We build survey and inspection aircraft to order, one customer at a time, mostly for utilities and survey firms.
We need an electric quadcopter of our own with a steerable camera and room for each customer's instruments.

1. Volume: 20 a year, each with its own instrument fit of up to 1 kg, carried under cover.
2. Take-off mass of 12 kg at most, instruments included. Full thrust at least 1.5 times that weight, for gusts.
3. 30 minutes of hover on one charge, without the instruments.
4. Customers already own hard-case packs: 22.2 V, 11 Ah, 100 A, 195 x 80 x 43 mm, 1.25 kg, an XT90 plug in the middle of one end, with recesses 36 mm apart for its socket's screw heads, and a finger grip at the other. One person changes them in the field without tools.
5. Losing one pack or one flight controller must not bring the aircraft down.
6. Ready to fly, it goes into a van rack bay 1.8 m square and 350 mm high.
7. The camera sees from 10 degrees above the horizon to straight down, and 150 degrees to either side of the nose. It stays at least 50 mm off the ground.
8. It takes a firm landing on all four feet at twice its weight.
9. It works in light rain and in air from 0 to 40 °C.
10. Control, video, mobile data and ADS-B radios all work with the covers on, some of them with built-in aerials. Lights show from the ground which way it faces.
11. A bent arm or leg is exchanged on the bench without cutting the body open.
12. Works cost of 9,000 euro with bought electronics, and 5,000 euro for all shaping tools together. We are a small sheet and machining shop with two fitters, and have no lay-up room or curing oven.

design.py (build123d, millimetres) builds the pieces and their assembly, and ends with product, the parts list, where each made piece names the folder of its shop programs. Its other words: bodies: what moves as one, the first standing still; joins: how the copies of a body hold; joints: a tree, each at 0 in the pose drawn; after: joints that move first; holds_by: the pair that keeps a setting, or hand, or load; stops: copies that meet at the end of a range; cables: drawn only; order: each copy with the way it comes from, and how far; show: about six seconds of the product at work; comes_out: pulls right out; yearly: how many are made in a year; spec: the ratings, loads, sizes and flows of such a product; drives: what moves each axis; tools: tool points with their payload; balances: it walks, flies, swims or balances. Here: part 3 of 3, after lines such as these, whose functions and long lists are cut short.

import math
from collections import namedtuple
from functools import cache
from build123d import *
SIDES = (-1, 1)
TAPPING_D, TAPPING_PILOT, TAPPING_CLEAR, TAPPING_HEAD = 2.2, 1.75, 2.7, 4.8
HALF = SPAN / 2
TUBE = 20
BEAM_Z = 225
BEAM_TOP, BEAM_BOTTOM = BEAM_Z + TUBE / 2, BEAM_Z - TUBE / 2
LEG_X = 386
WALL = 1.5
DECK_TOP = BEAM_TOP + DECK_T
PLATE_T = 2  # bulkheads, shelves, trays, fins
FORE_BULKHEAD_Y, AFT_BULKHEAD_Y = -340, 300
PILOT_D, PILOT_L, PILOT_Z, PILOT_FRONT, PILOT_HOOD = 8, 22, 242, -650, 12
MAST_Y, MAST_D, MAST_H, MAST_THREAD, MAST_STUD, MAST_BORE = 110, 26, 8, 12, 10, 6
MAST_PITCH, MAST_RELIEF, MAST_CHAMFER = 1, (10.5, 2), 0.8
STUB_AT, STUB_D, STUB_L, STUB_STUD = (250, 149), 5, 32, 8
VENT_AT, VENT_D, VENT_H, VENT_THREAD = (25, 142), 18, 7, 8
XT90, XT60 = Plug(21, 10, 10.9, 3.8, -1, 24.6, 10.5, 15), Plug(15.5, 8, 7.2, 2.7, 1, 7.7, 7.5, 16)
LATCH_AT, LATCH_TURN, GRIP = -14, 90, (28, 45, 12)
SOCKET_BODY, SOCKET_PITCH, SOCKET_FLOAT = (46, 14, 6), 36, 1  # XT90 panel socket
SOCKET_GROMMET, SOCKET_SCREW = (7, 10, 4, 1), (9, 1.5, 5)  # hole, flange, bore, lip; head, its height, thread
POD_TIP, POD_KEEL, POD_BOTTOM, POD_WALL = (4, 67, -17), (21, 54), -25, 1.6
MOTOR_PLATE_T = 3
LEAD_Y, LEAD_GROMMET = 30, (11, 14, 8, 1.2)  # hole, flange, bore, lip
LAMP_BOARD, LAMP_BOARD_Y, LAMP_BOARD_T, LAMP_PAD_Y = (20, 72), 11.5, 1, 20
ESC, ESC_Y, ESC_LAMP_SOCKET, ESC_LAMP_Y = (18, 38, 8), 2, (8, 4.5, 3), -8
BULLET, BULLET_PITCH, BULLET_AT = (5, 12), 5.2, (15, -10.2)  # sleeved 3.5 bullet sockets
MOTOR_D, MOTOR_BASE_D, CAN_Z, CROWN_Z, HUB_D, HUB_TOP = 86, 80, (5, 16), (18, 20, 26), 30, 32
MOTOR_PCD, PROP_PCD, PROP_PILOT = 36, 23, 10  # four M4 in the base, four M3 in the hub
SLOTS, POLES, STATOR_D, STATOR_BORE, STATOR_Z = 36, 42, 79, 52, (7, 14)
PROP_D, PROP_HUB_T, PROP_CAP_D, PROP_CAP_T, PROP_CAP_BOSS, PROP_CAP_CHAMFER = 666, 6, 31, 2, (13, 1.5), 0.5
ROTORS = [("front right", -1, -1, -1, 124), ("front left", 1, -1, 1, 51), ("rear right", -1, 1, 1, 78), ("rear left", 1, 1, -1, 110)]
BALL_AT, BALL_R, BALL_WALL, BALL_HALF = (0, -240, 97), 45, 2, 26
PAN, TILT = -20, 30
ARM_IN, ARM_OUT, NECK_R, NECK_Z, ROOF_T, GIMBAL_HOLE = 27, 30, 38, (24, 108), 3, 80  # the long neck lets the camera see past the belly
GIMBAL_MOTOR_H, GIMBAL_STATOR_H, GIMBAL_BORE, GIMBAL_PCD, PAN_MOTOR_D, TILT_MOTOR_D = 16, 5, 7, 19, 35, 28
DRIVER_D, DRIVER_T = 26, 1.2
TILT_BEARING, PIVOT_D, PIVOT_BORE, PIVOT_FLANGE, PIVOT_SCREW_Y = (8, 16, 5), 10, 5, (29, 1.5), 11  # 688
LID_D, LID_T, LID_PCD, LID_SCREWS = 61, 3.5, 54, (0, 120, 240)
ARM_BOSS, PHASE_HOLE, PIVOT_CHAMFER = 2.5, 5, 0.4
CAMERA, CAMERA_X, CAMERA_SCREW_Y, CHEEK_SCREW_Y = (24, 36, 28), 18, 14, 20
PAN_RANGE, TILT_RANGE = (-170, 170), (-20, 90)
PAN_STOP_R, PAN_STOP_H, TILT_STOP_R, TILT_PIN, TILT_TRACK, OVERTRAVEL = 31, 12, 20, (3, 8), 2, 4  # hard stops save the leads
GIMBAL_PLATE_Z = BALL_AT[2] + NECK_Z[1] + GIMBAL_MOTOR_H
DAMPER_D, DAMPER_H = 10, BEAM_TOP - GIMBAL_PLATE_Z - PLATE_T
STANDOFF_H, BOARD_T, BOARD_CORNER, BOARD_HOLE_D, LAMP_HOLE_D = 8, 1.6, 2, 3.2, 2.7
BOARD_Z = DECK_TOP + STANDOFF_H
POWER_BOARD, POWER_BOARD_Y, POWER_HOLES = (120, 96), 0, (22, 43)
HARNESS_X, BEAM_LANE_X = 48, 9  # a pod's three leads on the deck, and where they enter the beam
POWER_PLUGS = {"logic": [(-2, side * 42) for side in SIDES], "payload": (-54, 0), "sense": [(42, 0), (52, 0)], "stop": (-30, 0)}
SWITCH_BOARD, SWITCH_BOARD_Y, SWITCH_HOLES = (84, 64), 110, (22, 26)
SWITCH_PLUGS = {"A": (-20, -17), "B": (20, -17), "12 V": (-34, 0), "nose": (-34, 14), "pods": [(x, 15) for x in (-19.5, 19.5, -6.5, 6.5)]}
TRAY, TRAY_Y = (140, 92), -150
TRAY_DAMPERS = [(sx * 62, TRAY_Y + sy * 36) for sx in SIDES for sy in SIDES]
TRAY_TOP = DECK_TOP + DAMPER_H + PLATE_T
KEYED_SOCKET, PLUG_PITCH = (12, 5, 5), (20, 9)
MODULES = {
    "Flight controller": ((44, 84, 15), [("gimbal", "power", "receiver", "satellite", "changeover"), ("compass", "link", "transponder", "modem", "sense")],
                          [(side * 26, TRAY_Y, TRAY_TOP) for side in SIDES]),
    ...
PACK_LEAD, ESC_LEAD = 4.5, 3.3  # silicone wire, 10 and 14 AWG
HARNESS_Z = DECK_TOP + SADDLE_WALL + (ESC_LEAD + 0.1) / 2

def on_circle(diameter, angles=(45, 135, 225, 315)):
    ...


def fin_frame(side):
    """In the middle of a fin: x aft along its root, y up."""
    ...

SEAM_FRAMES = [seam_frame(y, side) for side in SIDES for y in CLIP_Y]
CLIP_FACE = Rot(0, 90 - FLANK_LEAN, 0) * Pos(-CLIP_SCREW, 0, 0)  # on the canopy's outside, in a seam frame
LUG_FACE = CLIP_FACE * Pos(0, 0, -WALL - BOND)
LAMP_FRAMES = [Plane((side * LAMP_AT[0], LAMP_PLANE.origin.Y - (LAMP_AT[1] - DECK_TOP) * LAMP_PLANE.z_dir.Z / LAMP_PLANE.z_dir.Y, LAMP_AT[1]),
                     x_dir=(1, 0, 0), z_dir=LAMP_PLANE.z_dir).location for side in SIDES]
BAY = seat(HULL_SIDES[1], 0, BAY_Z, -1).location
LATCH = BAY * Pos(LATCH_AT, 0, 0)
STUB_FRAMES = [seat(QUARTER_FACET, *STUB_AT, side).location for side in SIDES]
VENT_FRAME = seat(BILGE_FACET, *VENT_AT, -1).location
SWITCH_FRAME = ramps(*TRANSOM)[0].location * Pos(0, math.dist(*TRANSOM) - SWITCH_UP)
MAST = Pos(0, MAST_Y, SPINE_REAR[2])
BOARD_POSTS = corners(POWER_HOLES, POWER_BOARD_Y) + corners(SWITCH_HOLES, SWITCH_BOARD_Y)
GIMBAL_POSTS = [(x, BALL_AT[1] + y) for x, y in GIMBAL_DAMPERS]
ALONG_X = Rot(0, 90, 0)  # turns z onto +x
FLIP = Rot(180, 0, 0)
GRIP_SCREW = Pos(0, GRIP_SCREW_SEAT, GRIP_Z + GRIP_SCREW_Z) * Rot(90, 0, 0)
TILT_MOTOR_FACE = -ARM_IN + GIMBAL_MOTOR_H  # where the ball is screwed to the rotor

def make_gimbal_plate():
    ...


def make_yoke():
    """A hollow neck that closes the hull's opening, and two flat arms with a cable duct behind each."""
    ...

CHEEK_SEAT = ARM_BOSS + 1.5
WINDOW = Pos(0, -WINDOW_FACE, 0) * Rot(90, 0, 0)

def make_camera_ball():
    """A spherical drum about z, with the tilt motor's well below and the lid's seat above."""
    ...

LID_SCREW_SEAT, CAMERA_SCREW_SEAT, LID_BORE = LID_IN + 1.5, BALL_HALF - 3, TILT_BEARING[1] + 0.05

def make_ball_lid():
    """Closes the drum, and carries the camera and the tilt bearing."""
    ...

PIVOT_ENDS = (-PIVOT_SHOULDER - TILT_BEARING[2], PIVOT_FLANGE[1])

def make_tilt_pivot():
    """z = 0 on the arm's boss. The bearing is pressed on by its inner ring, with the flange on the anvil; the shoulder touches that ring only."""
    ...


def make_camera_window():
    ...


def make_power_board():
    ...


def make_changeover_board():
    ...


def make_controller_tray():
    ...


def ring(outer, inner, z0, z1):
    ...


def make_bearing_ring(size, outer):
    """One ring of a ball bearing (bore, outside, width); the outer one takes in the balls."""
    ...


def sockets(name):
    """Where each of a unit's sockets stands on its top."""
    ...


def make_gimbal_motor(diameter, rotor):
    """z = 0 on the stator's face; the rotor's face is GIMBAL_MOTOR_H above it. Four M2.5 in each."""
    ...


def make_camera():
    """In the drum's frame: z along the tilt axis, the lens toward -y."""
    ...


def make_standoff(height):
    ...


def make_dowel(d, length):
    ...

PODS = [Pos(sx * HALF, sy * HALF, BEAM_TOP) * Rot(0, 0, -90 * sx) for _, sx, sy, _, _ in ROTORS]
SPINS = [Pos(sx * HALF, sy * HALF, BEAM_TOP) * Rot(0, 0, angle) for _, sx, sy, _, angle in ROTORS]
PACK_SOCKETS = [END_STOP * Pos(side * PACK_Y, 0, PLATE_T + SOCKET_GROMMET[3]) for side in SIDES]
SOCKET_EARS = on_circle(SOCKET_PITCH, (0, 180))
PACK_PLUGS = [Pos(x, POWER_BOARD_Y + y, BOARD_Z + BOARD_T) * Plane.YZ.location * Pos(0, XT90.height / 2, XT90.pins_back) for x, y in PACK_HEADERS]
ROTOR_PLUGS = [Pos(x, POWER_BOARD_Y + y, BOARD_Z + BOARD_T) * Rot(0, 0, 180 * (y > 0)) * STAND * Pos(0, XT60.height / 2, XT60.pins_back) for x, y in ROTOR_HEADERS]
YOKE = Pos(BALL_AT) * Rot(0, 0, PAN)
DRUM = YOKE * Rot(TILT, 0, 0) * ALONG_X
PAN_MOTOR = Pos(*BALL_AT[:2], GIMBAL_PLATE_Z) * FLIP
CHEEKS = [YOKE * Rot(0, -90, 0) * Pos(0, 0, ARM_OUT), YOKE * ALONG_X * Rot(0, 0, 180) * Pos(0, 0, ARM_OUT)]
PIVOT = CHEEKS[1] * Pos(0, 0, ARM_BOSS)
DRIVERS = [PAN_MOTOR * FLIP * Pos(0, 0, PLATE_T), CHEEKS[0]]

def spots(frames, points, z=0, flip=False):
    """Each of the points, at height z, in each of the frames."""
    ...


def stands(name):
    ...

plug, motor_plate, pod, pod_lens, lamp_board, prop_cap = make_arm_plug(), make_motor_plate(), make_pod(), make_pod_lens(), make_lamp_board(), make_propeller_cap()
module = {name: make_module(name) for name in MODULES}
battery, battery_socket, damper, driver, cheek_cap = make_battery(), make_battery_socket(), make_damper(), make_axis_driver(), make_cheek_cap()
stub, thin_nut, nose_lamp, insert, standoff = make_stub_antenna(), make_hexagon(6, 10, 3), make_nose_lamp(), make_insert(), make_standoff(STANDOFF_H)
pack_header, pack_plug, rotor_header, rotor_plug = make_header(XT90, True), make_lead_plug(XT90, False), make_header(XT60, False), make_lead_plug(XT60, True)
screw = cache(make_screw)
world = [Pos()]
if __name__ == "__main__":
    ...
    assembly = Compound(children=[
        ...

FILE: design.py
        *[frame * Pos(0, 0, HUB_TOP + PROP_HUB_T) * prop_cap for frame in SPINS],  # Propeller cap
        *[at * screw("socket", 3, 14) for at in spots(SPINS, on_circle(PROP_PCD), HUB_TOP + PROP_HUB_T + PROP_CAP_T)],  # Propeller screw
        # gimbal
        Pos(*BALL_AT[:2], GIMBAL_PLATE_Z) * make_gimbal_plate(),  # Gimbal plate-1
        *[at * damper for at in spots(world, GIMBAL_POSTS, GIMBAL_PLATE_Z + PLATE_T)],  # Gimbal damper
        *[at * screw("button", 3, 5) for at in spots(world, GIMBAL_POSTS, GIMBAL_PLATE_Z, True) + spots(world, GIMBAL_POSTS, DECK_TOP)],  # Gimbal screw
        Pos(0, BALL_AT[1] + PAN_STOP_R, GIMBAL_PLATE_Z - PAN_STOP_H) * make_standoff(PAN_STOP_H),  # Pan stop-1
        Pos(0, BALL_AT[1] + PAN_STOP_R, GIMBAL_PLATE_Z + PLATE_T) * screw("button", 3, 5),  # Pan stop screw-1
        PAN_MOTOR * make_gimbal_motor(PAN_MOTOR_D, False),  # Pan stator-1
        PAN_MOTOR * Rot(0, 0, -PAN) * make_gimbal_motor(PAN_MOTOR_D, True),  # Pan rotor-1
        YOKE * make_yoke(),  # Yoke-1
        YOKE * ALONG_X * Pos(0, 0, -ARM_IN) * make_gimbal_motor(TILT_MOTOR_D, False),  # Tilt stator-1
        DRUM * Pos(0, 0, -ARM_IN) * make_gimbal_motor(TILT_MOTOR_D, True),  # Tilt rotor-1
        *[frame * driver for frame in DRIVERS],  # Axis driver
        *[at * screw("socket", 2.5, 8) for at in spots(DRIVERS, on_circle(GIMBAL_PCD), DRIVER_T)],  # Stator screw
        *[at * screw("button", 2.5, 6) for at in spots([YOKE], on_circle(GIMBAL_PCD), NECK_Z[1] - ROOF_T, True)],  # Pan screw
        *[at * screw("button", 2.5, 5) for at in spots([DRUM], on_circle(GIMBAL_PCD), TILT_MOTOR_FACE + BALL_WALL)],  # Tilt screw
        DRUM * make_camera_ball(),  # Camera ball-1
        DRUM * WINDOW * make_camera_window(),  # Camera window-1
        DRUM * make_ball_lid(),  # Ball lid-1
        *[at * screw("tapping", TAPPING_D, 6.5) for at in spots([DRUM], on_circle(LID_PCD, LID_SCREWS), LID_SCREW_SEAT)],  # Lid screw
        DRUM * make_camera(),  # Camera-1
        *[at * screw("socket", 2.5, 8) for at in spots([DRUM], on_circle(2 * CAMERA_SCREW_Y, (90, 270)), CAMERA_SCREW_SEAT)],  # Camera screw
        DRUM * Pos(0, 0, BALL_HALF - TILT_BEARING[2]) * make_bearing_ring(TILT_BEARING, True),  # Tilt bearing outer-1
        DRUM * Pos(0, 0, BALL_HALF - TILT_BEARING[2]) * make_bearing_ring(TILT_BEARING, False),  # Tilt bearing inner-1
        PIVOT * make_tilt_pivot(),  # Tilt pivot-1
        PIVOT * ring(PIVOT_BORE + 0.2, PIVOT_BORE - 1, *PIVOT_ENDS),  # Pivot liner-1
        *[at * screw("tapping", TAPPING_D, 6.5) for at in spots([PIVOT], on_circle(2 * PIVOT_SCREW_Y, (90, 270)), PIVOT_FLANGE[1])],  # Pivot screw
        YOKE * ALONG_X * Pos(TILT_STOP_R, 0, ARM_OUT + ARM_BOSS) * FLIP * make_dowel(*TILT_PIN),  # Tilt stop-1
        *[frame * cheek_cap for frame in CHEEKS],  # Cheek cap
        *[at * screw("tapping", TAPPING_D, 6.5) for at in spots(CHEEKS, on_circle(2 * CHEEK_SCREW_Y, (90, 270)), CHEEK_SEAT)],  # Cheek screw
        # electrics
        *[at * standoff for at in spots(world, BOARD_POSTS, DECK_TOP)],  # Standoff
        *[at * screw("button", 3, 5) for at in spots(world, BOARD_POSTS + TRAY_DAMPERS, BEAM_TOP, True)],  # Deck screw
        Pos(0, POWER_BOARD_Y, BOARD_Z) * make_power_board(),  # Power board-1
        *[frame * pack_header for frame in PACK_PLUGS],  # Pack header
        *[frame * pack_plug for frame in PACK_PLUGS],  # Pack plug
        *[frame * rotor_header for frame in ROTOR_PLUGS],  # Rotor header
        *[frame * rotor_plug for frame in ROTOR_PLUGS],  # Rotor plug
        Pos(0, SWITCH_BOARD_Y, BOARD_Z) * make_changeover_board(),  # Changeover board-1
        *[at * screw("button", 3, 5) for at in spots(world, BOARD_POSTS, BOARD_Z + BOARD_T)],  # Board screw
        *[at * damper for at in spots(world, TRAY_DAMPERS, DECK_TOP)],  # Tray damper
        Pos(0, TRAY_Y, TRAY_TOP - PLATE_T) * make_controller_tray(),  # Controller tray-1
        *[at * screw("button", 3, 5) for at in spots(world, TRAY_DAMPERS, TRAY_TOP)],  # Tray screw
        *[at * module["Flight controller"] for at in stands("Flight controller")],  # Flight controller
        *[at * module["Logic regulator"] for at in stands("Logic regulator")],  # Logic regulator
        *[at * module["Payload regulator"] for at in stands("Payload regulator")],  # Payload regulator
        *[at * module["Satellite receiver"] for at in stands("Satellite receiver")],  # Satellite receiver
        *[at * module["Modem"] for at in stands("Modem")],  # Modem
        *[at * module["Control receiver"] for at in stands("Control receiver")],  # Control receiver
        *[at * module["Video transmitter"] for at in stands("Video transmitter")],  # Video transmitter
        *[at * module["Transponder"] for at in stands("Transponder")],  # Transponder
        *[at * module["Gimbal controller"] for at in stands("Gimbal controller")],  # Gimbal controller
    ])


# ======== product

def xyz(vector):
    return [round(v, 4) for v in vector]


def out_of(frame, way=1):
    return xyz(frame.z_axis.direction * way)


def point(frame, x=0, y=0, z=0):
    return (frame * Pos(x, y, z)).position


def copies(name, count, first=1):
    return [f"{name}-{k}" for k in range(first, first + count)]


def share(name, each, k):
    """The copies that belong to the k-th of several like places."""
    return copies(name, each, each * k + 1)


def made(material, finish, *names, **more):
    return {name: {"folder": name.lower().replace(" ", "_"), "material": material, "finish": finish, **more} for name in names}


def bought(name, finish, grams, material="aluminium", threads=()):
    return {"bought": name, "finish": finish, "material": material, "grams": grams, **({"threads": list(threads)} if threads else {})}


def tapped(d, pitch, points, z0, z1, male=False):
    return [{"male": male, "d": d, "pitch": pitch, "from": xyz((x, y, z0)), "to": xyz((x, y, z1))} for x, y in points]


def gimbal_motor(name, grams):
    return (bought(name, BLACK_METAL, grams / 2, threads=tapped(2.5, 0.45, on_circle(GIMBAL_PCD), 0, 5.5)),
            bought(name, BLACK_METAL, grams / 2, threads=tapped(2.5, 0.45, on_circle(GIMBAL_PCD), GIMBAL_MOTOR_H, GIMBAL_MOTOR_H - 4)))

def hexagon_standoff(height):
    return bought(f"hexagon standoff M3 x {height}, female-female, 5.5 across flats, brass", "brass", round(0.17 * height, 1), "brass",
                  tapped(3, 0.5, [(0, 0)], 0, 4) + tapped(3, 0.5, [(0, 0)], height, height - 4))


def put(names, way=None, travel=40, **more):
    return {"put": [names] if isinstance(names, str) else names, **({"from": list(way), "travel": travel} if way else {}), **more}


def group(name, steps, way, travel):
    return [{"group": name, "steps": steps}, put("@" + name, way, travel)]


def bends(d, *corner_points, body="frame"):
    """Points and headings along straight runs that are joined by bends of a good three diameters."""
    pts = [Vector(p) for p in corner_points]
    ways = [(b - a).normalized() for a, b in zip(pts, pts[1:])]
    through = [(pts[0], ways[0])]
    for at, before, after in zip(pts[1:-1], ways, ways[1:]):
        back = max(3.3 * d * math.tan(math.radians(before.get_angle(after)) / 2), d)
        through += [(at - before * back, before), (at + after * back, after)]
    return [[body, xyz(at), xyz(way)] for at, way in [*through, (pts[-1], ways[-1])]]


def cable(d, colour, *corner_points):
    return {"d": d, "finish": colour + " rubber", "through": bends(d, *corner_points)}


def above(at, z):
    return (at[0], at[1], z)


def arch(a, b, level=0, colour="black", d=2):
    """A lead from one upright socket over to another."""
    level = max(level, a[2] + 4 * d, b[2] + 4 * d)
    return cable(d, colour, a, above(a, level), above(b, level), b)


def riser(d, colour, start, level, *onward):
    """A lead that rises from an upright socket to a level, and goes on from there."""
    return cable(d, colour, start, above(start, level), *onward)


def port(name, socket, copy=0):
    (x, y, z), (dx, dy) = MODULES[name][2][copy], sockets(name)[socket]
    return (x + dx, y + dy, z + MODULES[name][0][2] + KEYED_SOCKET[2])


def on_board(at, board_y=POWER_BOARD_Y):
    return (at[0], board_y + at[1], BOARD_Z + BOARD_T)


def poles(size):
    """Each lead's colour, and its x in the frame of a keyed plug."""
    return [("red", size.plus * size.pitch / 2), ("black", -size.plus * size.pitch / 2)]


def pack_leads(k):
    """Straight out of the socket, up through the deck's hatch and into the plug. Both sockets have plus toward the nose, as both packs and both headers do."""
    ends = [(colour, point(PACK_SOCKETS[k], x, 0, SOCKET_BODY[2]), point(PACK_PLUGS[k], x, 0, XT90.length)) for colour, x in poles(XT90)]
    return [cable(PACK_LEAD, colour, start, start + (15, 0, 0), start + (15, 0, 22), end + (10, 0, 0), end) for colour, start, end in ends]


def pod_harness(k):
    """Plus, signal and minus run side by side over the deck, down through its window, along the beam and through the arm plug."""
    _, sx, sy, _, _ = ROTORS[k]

    def way_out(x):
        outward, raised = sx * x - HARNESS_X, BEAM_Z + 2
        lane, y = sx * (BEAM_LANE_X + outward), sy * (HALF - outward)
        return [(x, sy * (335 + outward / 3), HARNESS_Z), (lane, sy * (385 + outward / 3), HARNESS_Z), (lane, sy * 402, HARNESS_Z), (lane, sy * 440, BEAM_Z),
                (lane, y, BEAM_Z), (sx * (LEG_X - TUBE), y, raised), (sx * (HALF + ESC_Y - ESC[1] / 2), y, raised)]

    starts = [(colour, point(ROTOR_PLUGS[k], x, 0, XT60.length)) for colour, x in poles(XT60)]
    power = [cable(ESC_LEAD, colour, start, start + (0, sy * 8, 0), (start.X, sy * 98, HARNESS_Z), *way_out(start.X)) for colour, start in starts]
    drop, level = (sx * HARNESS_X, 165 if sy > 0 else -84), BOARD_Z + 24 - 3 * sy
    signal = riser(3, "grey", on_board(SWITCH_PLUGS["pods"][k], SWITCH_BOARD_Y), level, above(drop, level), above(drop, HARNESS_Z), *way_out(drop[0]))
    esc = PODS[k] * Pos(0, ESC_Y, -MOTOR_PLATE_T)
    phases = [cable(ESC_LEAD, "black", point(esc, n * BULLET_PITCH, *BULLET_AT), *(point(PODS[k], x, LEAD_Y + y, z) for z in (BULLET_AT[1] - MOTOR_PLATE_T, STATOR_Z[0] - 2)))
              for n, (x, y) in zip((-1, 0, 1), on_circle(4, (210, 90, 330)))]
    lamp = [cable(1.4, colour, *(point(esc, x, ESC_LAMP_Y, -ESC[2] - ESC_LAMP_SOCKET[2] - down) for down in (0, 5.5)),
                  *(point(PODS[k], x, LAMP_PAD_Y, POD_BOTTOM + up) for up in (5.5, 0))) for colour, x in (("red", 2.1), ("black", -2.1))]
    return [*power, signal, *phases, *lamp]


def controller_leads(k):
    """Each flight controller has its own supply, and a lead of its own to everything that it needs to fly."""
    name, side, level = "AB"[k], SIDES[k], HIGH + 22
    to_controller = [
        ("power", port("Logic regulator", "out", k), "red"), ("sense", on_board(POWER_PLUGS["sense"][k]), "black"),
        ("changeover", on_board(SWITCH_PLUGS[name], SWITCH_BOARD_Y), "grey"), ("satellite", port("Satellite receiver", "data", k), "black"),
        ("modem", port("Modem", name), "black"), ("receiver", port("Control receiver", name), "black"),
        ("transponder", port("Transponder", name), "black"), ("gimbal", port("Gimbal controller", name), "black")]
    to_puck = [(port("Flight controller", "compass", k), -1), (port("Satellite receiver", "aerial", k), 1)]
    return [
        arch(on_board(POWER_PLUGS["logic"][k]), port("Logic regulator", "in", k), colour="red"),
        *[arch(start, port("Flight controller", socket, k), HIGH - 3 + 2.5 * n, colour) for n, (socket, start, colour) in enumerate(to_controller)],
        *[riser(2, "black", start, level, *((side * x, MAST_Y + end * y, level) for x, y in ((40, SERVICE_LOOP), (1.1, SERVICE_LOOP), (1.1, 1.1))),
                point(MAST, side * 1.1, end * 1.1, MAST_H - 3)) for start, end in to_puck]]


def gimbal_lead(side, strand):
    """Down the hollow pan motor and a duct of the yoke: on the right to the tilt driver, on the left through the pivot to the camera."""
    d, y, level = 1.6, 0.85 * strand, DECK_TOP + 30 + strand
    start, axis = Vector(port("Gimbal controller", "head")) + Vector(2 * side, y, 0), tuple(point(YOKE, 1.2 * side, y))
    duct = [(1.2 * side, NECK_Z[1] + 2), (1.2 * side, 51), (32 * side, 51)]
    duct += [(32, 26), (40.6, 11), (40.6, 0), (ARM_OUT, 0)] if side > 0 else [(-32.4, 11)]
    through = bends(d, tuple(start), above(tuple(start), level), above(axis, level), above(axis, GIMBAL_PLATE_Z))
    through += bends(d, *(point(YOKE, x, y, z) for x, z in duct), body="yoke")
    return {"d": d, "finish": "red rubber" if strand > 0 else "black rubber", "through": through + [["ball", xyz(point(YOKE, CAMERA_X - KEYED_SOCKET[2], y)), out_of(DRUM, -1)]] * (side > 0)}


def aerial_lead(start, frame):
    knee = point(frame, z=-WALL - 22)
    return cable(2, "black", start, above(start, DECK_TOP + 30), above(tuple(knee), DECK_TOP + 30), knee, point(frame, z=-STUB_STUD))


def stop_lead():
    """Aft over the radios, and down through the deck's last window."""
    knee = point(SWITCH_FRAME, z=-110)
    return riser(2.5, "yellow", on_board(POWER_PLUGS["stop"]), knee.Z, knee, point(SWITCH_FRAME, z=-WALL - 14))


CARBON, BLACK, BLACK_METAL, ANODISED = "#30322f paint", "#1b1c1b plastic", "#151515 paint", "#1a1b1a anodised"
LAMINATE, ALUMINIUM = "phenolic laminate", "aluminium 6061-T6"
MOTOR = "brushless outrunner motor 86 x 26, 190 KV, 25.2 V 40 A, 36 slots 42 poles, 14 AWG leads with 3.5 bullets"
PAN_PARTS = gimbal_motor("brushless gimbal motor 35 x 16, hollow shaft, 12 V, 0.12 N m, with ring magnet", 52)
TILT_PARTS = gimbal_motor("brushless gimbal motor 28 x 16, hollow shaft, 12 V, 0.06 N m, with ring magnet", 34)
DAMPER = bought("silicone vibration mount 10 x 12, two steel ends tapped M3", "#3a6ea5 rubber", 2.5, "silicone", tapped(3, 0.5, [(0, 0)], 0, 4) + tapped(3, 0.5, [(0, 0)], DAMPER_H, DAMPER_H - 4))
X_IN, X_OUT, Y_IN, Y_OUT, Z_UP, Z_DOWN = (1, 0, 0), (-1, 0, 0), (0, 1, 0), (0, -1, 0), (0, 0, 1), (0, 0, -1)
BAY_OUT, BAY_IN, TILT_LEFT, TILT_RIGHT = out_of(BAY), out_of(BAY, -1), out_of(DRUM), out_of(DRUM, -1)
BULKHEADS = ["Fore bulkhead-1", "Front bay bulkhead-1", "Rear bay bulkhead-1", "Aft bulkhead-1"]
PROPELLERS = ["Clockwise propeller-1", "Anticlockwise propeller-1", "Anticlockwise propeller-2", "Clockwise propeller-2"]
POD_LENSES = copies("Front pod lens", 2) + copies("Rear pod lens", 2)
DECK_MODULES = [copy for name, (_, _, places) in MODULES.items() if places[0][2] == DECK_TOP for copy in copies(name, len(places))]
DECK_SEALS = {"Side seal-1": "Deck-1", "Side seal-2": "Deck-1", "Nose seal-1": "Nose deck-1", "Tail seal-1": "Tail deck-1"}
HEADERS = copies("Pack header", 2) + copies("Rotor header", 4)
COVER_PARTS = ["Bay cover-1", "Bay gasket-1", *copies("Pack pad", 2), "Latch spring-1"]
LATCH_PARTS = ["Latch grip-1", "Latch cam-1", "Latch seal-1", "Latch screw-1"]
ROTOR_JOINTS = [name + " rotor" for name, *_ in ROTORS]
HIGH = DECK_TOP + 46  # leads that pass over the flight controllers
SERVICE_LOOP = 70  # lets the canopy lift until a hand reaches the plugs
# Machine screws carry a nylon locking patch, and the nuts on the shells a drop of varnish. The clamp screws take 1.2 N m.
FASTENERS = {
    "ISO7380 M3x5": ["Gimbal screw", "Pan stop screw", "Deck screw", "Board screw", "Tray screw"], "ISO7380 M3x6": ["Foot screw"], "ISO7380 M3x8": ["Canopy screw"],
    "ISO4762 M3x8": ["Tip screw"], "ISO4762 M3x10": ["Root screw"], "ISO4762 M4x25": ["Leg screw"],
    "ISO10642 M3x8": ["Pod screw"], "ISO10642 M3x10": ["Plug screw"], "ISO4762 M3x14": ["Propeller screw"], "ISO4762 M4x8": ["Motor screw"], "ISO4762 M4x14": ["Clamp screw"],
    "ISO4762 M2.5x8": ["Stator screw", "Camera screw"], "ISO7380 M2.5x6": ["Pan screw"], "ISO7380 M2.5x5": ["Tilt screw"],
    "TAPPING 2.2x6.5": ["Lid screw", "Pivot screw", "Cheek screw"], "TAPPING 2.2x9.5": ["Lens screw"], "TAPPING 2.9x25": ["Latch screw"],
    "INSERT M3x4": ["Lug insert", "Foot insert", "Pod insert"], "ISO4035 M12x1": ["Stalk nut"], "ISO4035 M8x1": ["Vent nut"], "ISO4035 M6x0.75": ["Switch nut", "Antenna nut"],
    "ORING 11x2": ["Latch seal"], "ISO2338 3x6": ["Clamp dowel"], "ISO2338 3x8": ["Tilt stop"], "ISO2338 3x12": ["Stalk dowel"], "BEARING 688": ["Tilt bearing outer", "Tilt bearing inner"]}


def spin(turns):
    return {joint: 360 * turns * rotor[3] for joint, rotor in zip(ROTOR_JOINTS, ROTORS)}


def pod_steps(k):
    outboard = (ROTORS[k][1], 0, 0)
    n = k + 1
    return [
        put(f"Arm plug-{n}", outboard, 70), put(f"Leg plug-{n}", Z_DOWN), put(share("Leg screw", 2, k), Z_DOWN),
        put(f"Leg-{n}", Z_DOWN), put(f"Gusset-{2 * k + 1}", Y_OUT), put(f"Gusset-{2 * k + 2}", Y_IN),
        *group(f"foot {n}", [put(f"Foot-{n}"), put(f"Foot insert-{n}", outboard)], Z_DOWN, 50), put(f"Foot screw-{n}", outboard),
        put(f"Motor plate-{n}", Z_UP), put(share("Plug screw", 2, k) + share("Root screw", 2, k), Z_UP), put(f"Lead grommet-{n}", Z_UP),
        *group(f"pod {n}", [put(f"Pod-{n}"), put(share("Pod insert", 4, k), Z_UP)], Z_DOWN, 40), put(share("Pod screw", 2, k) + share("Tip screw", 2, k), Z_UP),
        put([f"Motor base-{n}", f"Motor stator-{n}", f"Motor bell-{n}", *share("Motor bearing outer", 2, k), *share("Motor bearing inner", 2, k)], Z_UP),
        put(share("Motor screw", 4, k), Z_DOWN), put(f"Speed controller-{n}", Z_DOWN), put(f"Lamp board-{n}", Z_DOWN), put(POD_LENSES[k], Z_DOWN), put(share("Lens screw", 2, k), Z_DOWN)]


GIMBAL_STEPS = [
    put("Yoke-1"), put(["Pan stator-1", "Pan rotor-1"], Z_UP), put(copies("Pan screw", 4), Z_DOWN, 150),
    *group("ball", [
        put("Camera ball-1"), put("Camera window-1", out_of(DRUM * WINDOW)), put(["Tilt stator-1", "Tilt rotor-1"], TILT_RIGHT), put(copies("Tilt screw", 4), TILT_LEFT, 50),
        *group("lid", [put("Ball lid-1"), put("Camera-1", TILT_RIGHT), put(copies("Camera screw", 2), TILT_LEFT)], TILT_LEFT, 50),
        put(copies("Lid screw", 3), TILT_LEFT)], Z_DOWN, 90),
    put("Axis driver-2", TILT_RIGHT), put(share("Stator screw", 4, 1), TILT_RIGHT),
    # The bearing is pressed onto the pivot on the bench; its outer ring then slides into the lid, so that no press force passes the balls
    *group("pivot", [put("Tilt pivot-1"), put(["Tilt bearing outer-1", "Tilt bearing inner-1"], TILT_RIGHT)], TILT_LEFT, 40), put(copies("Pivot screw", 2), TILT_LEFT),
    put(["Pivot liner-1", "Tilt stop-1"], TILT_LEFT),
    put("Cheek cap-1", TILT_RIGHT), put(share("Cheek screw", 2, 0), TILT_RIGHT), put("Cheek cap-2", TILT_LEFT), put(share("Cheek screw", 2, 1), TILT_LEFT),
    *group("gimbal mount", [put("Gimbal plate-1"), put(copies("Gimbal damper", 4), Z_UP), put(share("Gimbal screw", 4, 0), Z_DOWN),
                            put("Pan stop-1", Z_DOWN), put("Pan stop screw-1", Z_UP)], Z_UP, 40),
    put("Axis driver-1", Z_UP), put(share("Stator screw", 4, 0), Z_UP)]

product = {
    "name": "H-frame industrial quadcopter",
    "yearly": 20,
    "pieces": {
        **made("PC", CARBON, "Hull", "Canopy"),
        **made(LAMINATE, "#2b2d2a plastic", "Deck", "Nose deck", "Tail deck", "Fore bulkhead", "Front bay bulkhead", "Rear bay bulkhead", "Aft bulkhead", "Fin",
               "Battery shelf", "Bay roof", "Shelf joist", "End stop", "Bay divider", "Gimbal plate", "Controller tray"),
        **made(ALUMINIUM, ANODISED, "Cross beam", "Longeron", "Leg", "Leg plug", "Gusset", "Beam clamp", "Clamp cap", "Arm plug", "Motor plate", "Propeller cap", "Tilt pivot"),
        **made(ALUMINIUM, ANODISED, "Antenna stalk", threads=tapped(MAST_THREAD, MAST_PITCH, [(0, 0)], -MAST_STUD, -MAST_RELIEF[1], True)),
        **made("PA12", BLACK, "Seam clip", "Canopy lug", "Harness saddle", "Nose insert", "Bay cover", "Latch grip", "Latch cam", "Foot", "Pod", "Ball lid"),
        **made("PA12", "#3a3b3d plastic", "Yoke", "Cheek cap", "Camera ball"),
        **made("FR4", "green plastic", "Power board", "Changeover board", "Lamp board"),
        **made("aluminium 5052-H32", "aluminium", "Seam rod"),
        **made("acrylic", "#f6f4e6 plastic", "Nose lens"),
        **made("acrylic", "clear", "Camera window"),
        **made("foam", "black rubber", "Bay gasket", "Pack pad"),
        "Front pod lens": {"folder": "pod_lens", "material": "PA12", "finish": "#8fe8b0 plastic"},
        "Rear pod lens": {"folder": "pod_lens", "material": "PA12", "finish": "#c4d2ff plastic"},
        **{name: {"bought": size, "finish": "blackened steel"} if "screw" in name else {"bought": size} for size, names in FASTENERS.items() for name in names},
        "Latch spring": bought("crest-to-crest wave spring 20 x 15, free height 6.6, solid 1.5, 15 N/mm", "stainless steel", 1, "stainless steel"),
        "Slot edging": bought("rubber edging strip for 2 mm sheet, 98 long", "black rubber", 1, "rubber"),
        "Pivot liner": bought("silicone sleeve 5.2 x 4", "white rubber", 0.2, "silicone"),
        "Lead grommet": bought("rubber grommet for an 11 hole in 3 plate, bore 8", "black rubber", 0.4, "rubber"),
        "Socket grommet": bought("rubber damping grommet for a 7 hole in 2 plate, bore 4", "black rubber", 0.2, "rubber"),
        "Socket screw": bought("low-head shoulder screw 4 x 4, M3, head 9", "blackened steel", 1.3, "steel",
                               tapped(3, 0.5, [(0, 0)], -PLATE_T - 2 * SOCKET_GROMMET[3] - SOCKET_SCREW[2], -PLATE_T - 2 * SOCKET_GROMMET[3], True)),
        "Rim strip": bought("neoprene sponge strip 6 x 8, 940 long", "black rubber", 14, "foam"),
        **{name: bought(f"self-adhesive closed-cell EPDM sponge tape {size}", "black rubber", grams, "foam") for name, size, grams in (
            ("Side seal", "5 x 2, 940 long", 1.5), ("Nose seal", "5 x 2, 410 long", 0.7), ("Tail seal", "5 x 2, 210 long", 0.3), ("Beam seal", "5 x 4.5, 23 long", 0.1))},
        "Standoff": hexagon_standoff(STANDOFF_H), "Pan stop": hexagon_standoff(PAN_STOP_H),
        "Motor base": bought(MOTOR, BLACK_METAL, 42, threads=tapped(4, 0.7, on_circle(MOTOR_PCD), 0, STATOR_Z[0] - 0.5)),
        "Motor stator": bought(MOTOR, "copper", 118, "copper"),
        "Motor bearing outer": bought(MOTOR, "steel", 5, "steel"), "Motor bearing inner": bought(MOTOR, "steel", 2, "steel"),
        "Motor bell": bought(MOTOR, BLACK_METAL, 100, threads=tapped(3, 0.5, on_circle(PROP_PCD), HUB_TOP, HUB_TOP - 7.5)),
        "Clockwise propeller": bought("carbon propeller 26.2 x 8.5 inch, clockwise", "#3a3b3a paint", 75, "carbon fibre"),
        "Anticlockwise propeller": bought("carbon propeller 26.2 x 8.5 inch, anticlockwise", "#3a3b3a paint", 75, "carbon fibre"),
        "Speed controller": bought("brushless speed controller 6S, 40 A continuous, 60 A peak, PWM, no regenerative braking", "#b02a22 plastic", 26),
        "Battery": bought("hard-case lithium battery pack 6S 22.2 V 11 Ah, 100 A, with finger grip, two-pole XT90 plug, protection, fuse and thermistor", "#2f4f7f plastic", 1250, "ABS"),
        "Battery socket": bought("XT90 anti-spark panel socket, 90 A, 120 A peak", "#e8c020 plastic", 14, "PA6", tapped(3, 0.5, SOCKET_EARS, 0, SOCKET_BODY[2])),
        "Pack header": bought("XT90PW-M right-angle board connector, 90 A, 120 A peak", "#e8c020 plastic", 7, "PA6"),
        "Pack plug": bought("XT90 female cable plug, 90 A, 120 A peak", "#e8c020 plastic", 8, "PA6"),
        "Rotor header": bought("XT60PW-F right-angle board connector, 60 A", "#e8c020 plastic", 3.5, "PA6"),
        "Rotor plug": bought("XT60 male cable plug, 60 A", "#e8c020 plastic", 3.5, "PA6"),
        "Pan stator": PAN_PARTS[0], "Pan rotor": PAN_PARTS[1], "Tilt stator": TILT_PARTS[0], "Tilt rotor": TILT_PARTS[1],
        "Axis driver": bought("round gimbal driver module with magnetic encoder, 12 V 1.5 A, CAN", "green plastic", 3, "FR4"),
        "Camera": bought("zoom camera module with inertial sensor, 12 V 3 W", BLACK, 55, threads=tapped(2.5, 0.45, on_circle(2 * CAMERA_SCREW_Y, (90, 270)), CAMERA_X, CAMERA_X - 4)),
        "Pilot camera": bought("barrel camera 8 x 22, 5 V 0.6 W", BLACK, 4),
        "Gimbal damper": DAMPER, "Tray damper": DAMPER,
        "Nose lamp": bought("white LED module 8 mm, 12 V 0.3 W", "white plastic", 1, "PC"),
        "Satellite antenna": bought("GNSS puck antenna 60 mm with two compasses, two CAN leads and two feeds with MMCX plugs", BLACK, 35, "ABS"),
        "Stub antenna": bought("through-panel stub antenna, stud M6 x 0.75, with coaxial lead", BLACK, 6, "ABS", tapped(6, 0.75, [(0, 0)], 0, -STUB_STUD, True)),
        "Vent": bought("membrane vent plug M8 x 1", BLACK, 3, "PA6", tapped(VENT_THREAD, 1, [(0, 0)], 0, -VENT_H, True)),
        "Stop switch": bought("sealed locking toggle switch M6, on-on, gold contacts, 28 V", "steel", 5, "steel", tapped(6, 0.75, [(0, 0)], 7, 0, True)),
        "Flight controller": bought("flight controller with inertial unit and barometer, 5 V 2.5 W", "#d86a1e plastic", 60, "ABS"),
        "Logic regulator": bought("step-down regulator module 25.2 V to 5 V 3 A", "#4a4d52 plastic", 15),
        "Payload regulator": bought("step-down regulator module 25.2 V to 12 V 5 A", "#4a4d52 plastic", 28),
        "Satellite receiver": bought("GNSS receiver, 5 V 0.6 W", "#8a8d92 plastic", 22, "ABS"),
        "Modem": bought("LTE modem with built-in antenna, 12 V 4 W", "#8a8d92 plastic", 65, "ABS"),
        "Control receiver": bought("radio control receiver 2.4 GHz, two outputs, fed from either, 5 V 0.5 W", BLACK, 16, "ABS"),
        "Video transmitter": bought("video transmitter 5.8 GHz 1 W, 12 V 6 W, aluminium case", "#b02a22 plastic", 30),
        "Transponder": bought("ADS-B transponder with built-in antenna, two ports, fed from either, 5 V 1.5 W", "#2f4f7f plastic", 50, "ABS"),
        "Gimbal controller": bought("gimbal controller, 12 V 1 W, CAN", "#4a4d52 plastic", 18, "ABS"),
    },
    "bodies": {
        "frame": ["Hull-1"],
        **{name: [f"Motor bell-{k + 1}", *share("Motor bearing inner", 2, k), PROPELLERS[k], f"Propeller cap-{k + 1}", *share("Propeller screw", 4, k)] for k, name in enumerate(ROTOR_JOINTS)},
        "yoke": ["Yoke-1", "Pan rotor-1", "Tilt stator-1", "Axis driver-2", "Tilt pivot-1", "Tilt stop-1", "Pivot liner-1", "Tilt bearing inner-1", *copies("Pan screw", 4), *share("Stator screw", 4, 1),
                 *copies("Pivot screw", 2), *copies("Cheek cap", 2), *copies("Cheek screw", 4)],
        "ball": ["Camera ball-1", "Tilt rotor-1", "Camera window-1", "Ball lid-1", "Camera-1", "Tilt bearing outer-1", *copies("Tilt screw", 4), *copies("Lid screw", 3), *copies("Camera screw", 2)],
        "cover": COVER_PARTS,
        "latch": LATCH_PARTS,
    },
    "joins": [
        # Where a plate's edge meets a skin, as at bulkheads, decks and fins, a fillet of adhesive lies on both sides: elastic MS polymer
        # on the hull, canopy and rim strips, epoxy elsewhere. It is not drawn
        *[[part, "Hull-1", "glue"] for part in (*BULKHEADS, *copies("Rim strip", 2), "Nose deck-1", "Tail deck-1")],
        *[[part, "Deck-1", "glue"] for part in (*BULKHEADS, *copies("Rim strip", 2))],
        *[[tube, part, "glue"] for tube in copies("Longeron", 2) for part in (*BULKHEADS, "Deck-1")],
        *[[shelf, part, "glue"] for shelf in ("Battery shelf-1", "Bay roof-1") for part in (*BULKHEADS[1:3], "End stop-1", "Bay divider-1")],
        *[[joist, part, "glue"] for joist in copies("Shelf joist", 2) for part in (*BULKHEADS[1:3], "Battery shelf-1")],
        *[[saddle, "Deck-1", "glue"] for saddle in copies("Harness saddle", 8)],
        *[[seal, deck, "glue"] for seal, deck in DECK_SEALS.items()],
        *[[f"Beam seal-{k + 1}", f"Cross beam-{k // 2 + 1}", "glue"] for k in range(4)],
        *[[f"Clamp dowel-{n}", f"Beam clamp-{n}", "press"] for n in range(1, 5)], ["Stalk dowel-1", "Antenna stalk-1", "press"],
        *[[f"Leg-{n}", f"Leg plug-{n}", "glue"] for n in range(1, 5)],
        *[[f"Beam clamp-{k + 1}", f"Longeron-{k // 2 + 1}", "glue"] for k in range(4)],
        *[[f"Clamp cap-{k + 1}", f"Cross beam-{k % 2 + 1}", "clamp"] for k in range(4)],
        *[[gusset, part, "glue"] for k in range(4) for gusset in share("Gusset", 2, k) for part in (f"Leg-{k + 1}", f"Cross beam-{k // 2 + 1}")],
        *[[f"Arm plug-{k + 1}", f"Cross beam-{k // 2 + 1}", "glue"] for k in range(4)],
        *[[f"Speed controller-{n}", f"Motor plate-{n}", "glue"] for n in range(1, 5)], ["Video transmitter-1", "Longeron-2", "glue"],  # thermal tape
        *[[header, "Power board-1", "solder"] for header in HEADERS],
        *[[header.replace("header", "plug"), header, "press"] for header in HEADERS],  # pushed on by hand; the contacts are not drawn
        # The knurled inserts are melted in
        *[[insert, f"Pod-{k + 1}", "press"] for k in range(4) for insert in share("Pod insert", 4, k)],
        *[[f"Foot insert-{n}", f"Foot-{n}", "press"] for n in range(1, 5)],
        *[[f"Lug insert-{n}", f"Canopy lug-{n}", "press"] for n in range(1, 9)],
        *[[lug, deck, "glue"] for lug, deck in zip(copies("Canopy lug", 8), ("Tail deck-1", "Deck-1", "Deck-1", "Nose deck-1") * 2)],
        *[[f"Seam clip-{k + 1}", f"Seam rod-{k // 4 + 1}", "glue"] for k in range(8)],
        *[[part, "Canopy-1", "glue"] for part in (*copies("Fin", 2), *copies("Nose lens", 2), *copies("Nose lamp", 2), "Nose insert-1")],
        ["Pilot camera-1", "Nose insert-1", "glue"], ["Satellite antenna-1", "Antenna stalk-1", "glue"],
        *[[foam, "Bay cover-1", "glue"] for foam in ("Bay gasket-1", *copies("Pack pad", 2))], ["Tilt stop-1", "Yoke-1", "glue"],
        ["Camera window-1", "Camera ball-1", "glue"], ["Tilt bearing outer-1", "Ball lid-1", "glue"],
        ["Tilt bearing inner-1", "Tilt pivot-1", "press"], ["Pivot liner-1", "Tilt pivot-1", "press"],  # the ring is a k5 push fit against a shoulder
        # The cased units stick on foam tape, and peel off again
        *[[unit, "Deck-1", "glue"] for unit in DECK_MODULES],
        *[[unit, "Controller tray-1", "glue"] for unit in copies("Flight controller", 2)],
    ],
    "joints": [
        *[{"name": name, "type": "hinge", "on": "frame", "moves": name, "at": xyz(point(frame, z=STATOR_Z[0])), "axis": Z_UP} for name, frame in zip(ROTOR_JOINTS, PODS)],
        {"name": "pan", "type": "hinge", "on": "frame", "moves": "yoke", "at": xyz(point(PAN_MOTOR, z=GIMBAL_MOTOR_H / 2)), "axis": Z_UP, "range": [end - PAN for end in PAN_RANGE]},
        {"name": "tilt", "type": "hinge", "on": "yoke", "moves": "ball", "at": BALL_AT, "axis": TILT_LEFT, "range": [end - TILT for end in TILT_RANGE]},
        {"name": "bay cover", "type": "slide", "on": "frame", "moves": "cover", "at": xyz(BAY.position), "axis": BAY_OUT, "range": [0, 40], "comes_out": True, "after": {"bay latch": LATCH_TURN}},
        {"name": "bay latch", "type": "hinge", "on": "cover", "moves": "latch", "at": xyz(LATCH.position), "axis": BAY_OUT, "range": [0, LATCH_TURN], "holds_by": ["Latch spring-1", "Latch grip-1"]},
    ],
    "stops": [{"joint": "bay latch", "at": at, "between": ["Latch cam-1", "Bay cover-1"]} for at in (0, LATCH_TURN)],
    "drives": [
        *[{"joint": name, "by": [f"Motor base-{n}", f"Motor bell-{n}"], "rated": 1.6, "peak": 2.4, "speed": 3300 * 6, "brake": False} for n, name in enumerate(ROTOR_JOINTS, 1)],
        {"joint": "pan", "by": ["Pan stator-1", "Pan rotor-1"], "rated": 0.12, "peak": 0.2, "speed": 120, "brake": False},
        {"joint": "tilt", "by": ["Tilt stator-1", "Tilt rotor-1"], "rated": 0.06, "peak": 0.1, "speed": 120, "brake": False},
    ],
    # A heavier camera is balanced about the ball's centre. Further instruments are spread over the deck; they count at its middle
    "tools": [{"on": "Camera-1", "at": BALL_AT, "payload_kg": 0.1}, {"on": "Deck-1", "at": (0, 0, DECK_TOP), "payload_kg": 1}],
    "balances": True,
    # Rails
    #   Bus, 22.2 V (25.2 V full): two 100 A packs, each by its XT90 socket, a 10 AWG pair and an XT90 plug to an ideal diode on the power board.
    #   Rotor rail, 132 A at rated and 196 A at peak torque: the bus, behind the power board's main switch.
    #   5 V, 3 A, twice: one logic regulator on the bus for each flight controller, behind its own fuse; either controller feeds radio receiver and transponder.
    #   12 V, 5 A: payload regulator on the rotor rail, fused; modem, video transmitter, gimbal controller, and the lamps by way of the changeover board.
    # Loads
    #   Rotor motors, 33 A at rated and 49 A at peak torque: three 14 AWG phase leads from the pod's speed controller, whose 14 AWG pair ends in an XT60 on the power board.
    #     At 190 KV and 0.1 ohm in all, 3300 rpm and 50 N take 20.7 V; at 22.2 V the four lift twice the loaded aircraft.
    #   Speed controllers' PWM and the pod lamps' 12 V: a four-core lead from the changeover board; the lamp lead goes on from the controller.
    #   Nose lamps: a pair each, from one five-way plug on the changeover board.
    #   Pan and tilt motors and their encoders: three phase leads from the axis driver behind each stator, which is on the gimbal controller's 12 V and CAN lead.
    #   Cameras: the zoom camera through pivot and pan shaft to the gimbal controller, then with the pilot's camera to the video transmitter.
    #   Sensors and radios: each flight controller has a lead to both packs' voltages, a compass, a satellite receiver, the radio receiver, the modem,
    #     the transponder and the gimbal controller, and a link to the other.
    #   Stop switch: three cores to the power board; at stop the main switch takes the supply from all six drives. No brakes, no fans:
    #     the motor plates cool the speed controllers, and the left longeron and rear beam the video transmitter.
    # Leads that pass a beam, the gimbal or the stalk are threaded first, and get their plug housings afterwards.
    # Phase, pack, rotor and pod lamp leads are single wires; each of the others is a sheathed or coaxial lead, drawn as one line
    "cables": [
        *[lead for k in range(len(PACK_SOCKETS)) for lead in pack_leads(k)],
        *[lead for k in range(len(ROTORS)) for lead in pod_harness(k)],
        *controller_leads(0), *controller_leads(1), arch(port("Flight controller", "link", 0), port("Flight controller", "link", 1), HIGH + 20), stop_lead(),
        arch(on_board(POWER_PLUGS["payload"]), port("Payload regulator", "in"), colour="red"),
        arch(port("Payload regulator", "lamps"), on_board(SWITCH_PLUGS["12 V"], SWITCH_BOARD_Y), colour="red"),
        arch(port("Payload regulator", "modem"), port("Modem", "power"), DECK_TOP + 33, "red"),
        arch(port("Payload regulator", "video"), port("Video transmitter", "power"), DECK_TOP + 36, "red"),
        arch(port("Payload regulator", "gimbal"), port("Gimbal controller", "power"), HIGH + 17, "red"),
        arch(port("Gimbal controller", "video"), port("Video transmitter", "gimbal"), HIGH - 6),
        aerial_lead(port("Control receiver", "aerial"), STUB_FRAMES[0]), aerial_lead(port("Video transmitter", "aerial"), STUB_FRAMES[1]),
        *[gimbal_lead(side, strand) for side in SIDES for strand in SIDES],
        *[arch(tuple(Vector(port("Gimbal controller", "pan")) + Vector(side, 0, 0)), tuple(point(DRIVERS[0], side, -9, DRIVER_T + 1)), colour=colour, d=1.6)
          for side, colour in zip(SIDES, ("black", "red"))],
        *[{"d": 1, "finish": "copper", "through": bends(1, *(point(frame, x, GIMBAL_PCD / 2, z) for z in (0, -wall)), body=body)}
          for frame, wall, body in zip(DRIVERS, (PLATE_T, ARM_OUT - ARM_IN), ("frame", "yoke")) for x in (-1.3, 0, 1.3)],
        *[riser(1.6, "white", on_board((SWITCH_PLUGS["nose"][0] + side, SWITCH_PLUGS["nose"][1] + 3 * side), SWITCH_BOARD_Y), HIGH + 18,
                (14 * side, FORE_BULKHEAD_Y, HIGH + 18), point(frame, z=-40), point(frame, z=-WALL - 2)) for side, frame in zip(SIDES, LAMP_FRAMES)],
        riser(1.6, "black", port("Video transmitter", "pilot"), HIGH - 3, (0, FORE_BULKHEAD_Y, HIGH + 12), (0, -590, PILOT_Z), (0, PILOT_FRONT + 1 + PILOT_L, PILOT_Z)),
    ],
    "order": [
        put("Hull-1"),
        *[step for n, frame in enumerate(STUB_FRAMES, 1) for step in (put(f"Stub antenna-{n}", out_of(frame)), put(f"Antenna nut-{n}", out_of(frame, -1), 20))],
        put("Vent-1", out_of(VENT_FRAME)), put("Vent nut-1", out_of(VENT_FRAME, -1), 20), put("Stop switch-1", out_of(SWITCH_FRAME, -1)), put("Switch nut-1", out_of(SWITCH_FRAME)),
        *group("bay", [put("Battery shelf-1"), put(copies("Shelf joist", 2), Z_DOWN),
                       *group("end stop", [put("End stop-1"), put(copies("Socket grommet", 4), X_IN)], Z_UP, 30), put("Bay divider-1", Z_UP),
                       put("Bay roof-1", Z_UP), put(BULKHEADS[1], Y_OUT), put(BULKHEADS[2], Y_IN)], Z_UP, 110),
        put(BULKHEADS[::3], Z_UP, 110), put(copies("Rim strip", 2), Z_UP),
        *[step for k in range(2) for step in group(f"longeron {k + 1}", [put(f"Longeron-{k + 1}"), put(f"Beam clamp-{2 * k + 1}", Y_OUT, 50), put(f"Beam clamp-{2 * k + 2}", Y_IN, 50),
                                                                        put(share("Clamp dowel", 2, k), Z_UP)], Z_UP, 40)],
        *group("deck", [put("Deck-1"), put(copies("Standoff", 8) + copies("Tray damper", 4) + copies("Harness saddle", 8), Z_UP), put(copies("Deck screw", 12), Z_DOWN)], Z_UP, 40),
        put(["Nose deck-1", "Tail deck-1"], Z_UP), put(list(DECK_SEALS), Z_UP),
        # The sockets go in, and come out again, through the deck's hatches; their screws through the bay's door
        put(copies("Battery socket", 2), path=[(14, 0, 0), (0, 0, 32), (-10, 0, 0), (0, 0, 50)]), put(copies("Socket screw", 4), X_OUT, 240),
        *[step for n, frame in enumerate(SEAM_FRAMES, 1) for step in group(f"lug {n}", [put(f"Canopy lug-{n}"), put(f"Lug insert-{n}", out_of(frame * LUG_FACE))], Z_UP, 20)],
        *[step for n, inboard in enumerate((Y_IN, Y_OUT), 1) for step in group(f"beam {n}", [put(f"Cross beam-{n}"), put(f"Slot edging-{n}", inboard)], Z_UP, 40)],
        put(copies("Clamp cap", 4), Z_UP), put(copies("Clamp screw", 8), Z_UP), put(copies("Beam seal", 4), Z_UP),
        *[step for k in range(len(ROTORS)) for step in pod_steps(k)],
        *group("gimbal", GIMBAL_STEPS, Z_DOWN, 110), put(share("Gimbal screw", 4, 1), Z_UP),
        *group("power board", [put("Power board-1"), put(HEADERS, Z_UP)], Z_UP, 40),
        put(["Changeover board-1", "Controller tray-1"], Z_UP), put(copies("Board screw", 8) + copies("Tray screw", 4), Z_UP),
        put(copies("Pack plug", 2), X_IN, 15), put(share("Rotor plug", 2, 0), Y_OUT, 12), put(share("Rotor plug", 2, 1), Y_IN, 12),
        put([*copies("Flight controller", 2), *DECK_MODULES, "Video transmitter-1"], Z_UP),
        *group("canopy", [put("Canopy-1"), *[put(f"Fin-{n}", xyz(fin_frame(side).y_axis.direction)) for n, side in enumerate(SIDES, 1)],
                          *group("stalk", [put("Antenna stalk-1"), put("Stalk dowel-1", Z_UP)], Z_UP, 40), put("Stalk nut-1", Z_DOWN), put("Satellite antenna-1", Z_UP),
                          put(copies("Nose lamp", 2), out_of(LAMP_FRAMES[0], -1), 20), put(copies("Nose lens", 2), Z_UP),
                          *group("nose", [put("Nose insert-1"), put("Pilot camera-1", Y_IN)], Z_DOWN, 50)], Z_UP, 70),
        put("Seam rod-1", X_OUT), put("Seam rod-2", X_IN),
        *[step for n, frame in enumerate(SEAM_FRAMES, 1) for step in (put(f"Seam clip-{n}", Z_UP, 15), put(f"Canopy screw-{n}", out_of(frame * CLIP_FACE), 20))],
        put(copies("Battery", 2), X_OUT, 240),
        # Cover, cam, spring and grip are put together on the bench, and go on as one with the latch turned open
        {"group": "cam", "steps": [put("Latch cam-1"), put("Latch seal-1", BAY_OUT)]},
        put("@cam", BAY_OUT, 60, turn={"at": xyz(LATCH.position), "axis": BAY_OUT, "angle": LATCH_TURN}),
        *group("bay cover", [put("Bay cover-1"), put("Bay gasket-1", BAY_IN), put(copies("Pack pad", 2), X_IN)], BAY_OUT, 50),
        put("Latch spring-1", BAY_OUT), put("Latch grip-1", BAY_OUT), put("Latch screw-1", out_of(LATCH * GRIP_SCREW)),
        put(PROPELLERS, Z_UP), put(copies("Propeller cap", 4), Z_UP), put(copies("Propeller screw", 16), Z_UP),
    ],
    "show": [
        {"move": spin(1), "seconds": 1.2},
        {"move": {**spin(4), "pan": 110, "tilt": -45}, "seconds": 1.4, "steady": True},
        {"move": {**spin(8), "pan": -90, "tilt": 20}, "seconds": 1.8, "steady": True},
        {"move": {**spin(11), "pan": 20, "tilt": 60}, "seconds": 1.2, "steady": True},
        {"move": {**spin(12), "pan": 0, "tilt": 0}, "seconds": 1},
    ],
    "spec": {"grams": 9000, "volts": 22.2, "watts": 900, "run_hours": 0.5,
             "loads": [{"on": f"Motor base-{n}", "newtons": 50, "way": Z_UP, "at": xyz(frame.position)} for n, frame in enumerate(PODS, 1)]},
}
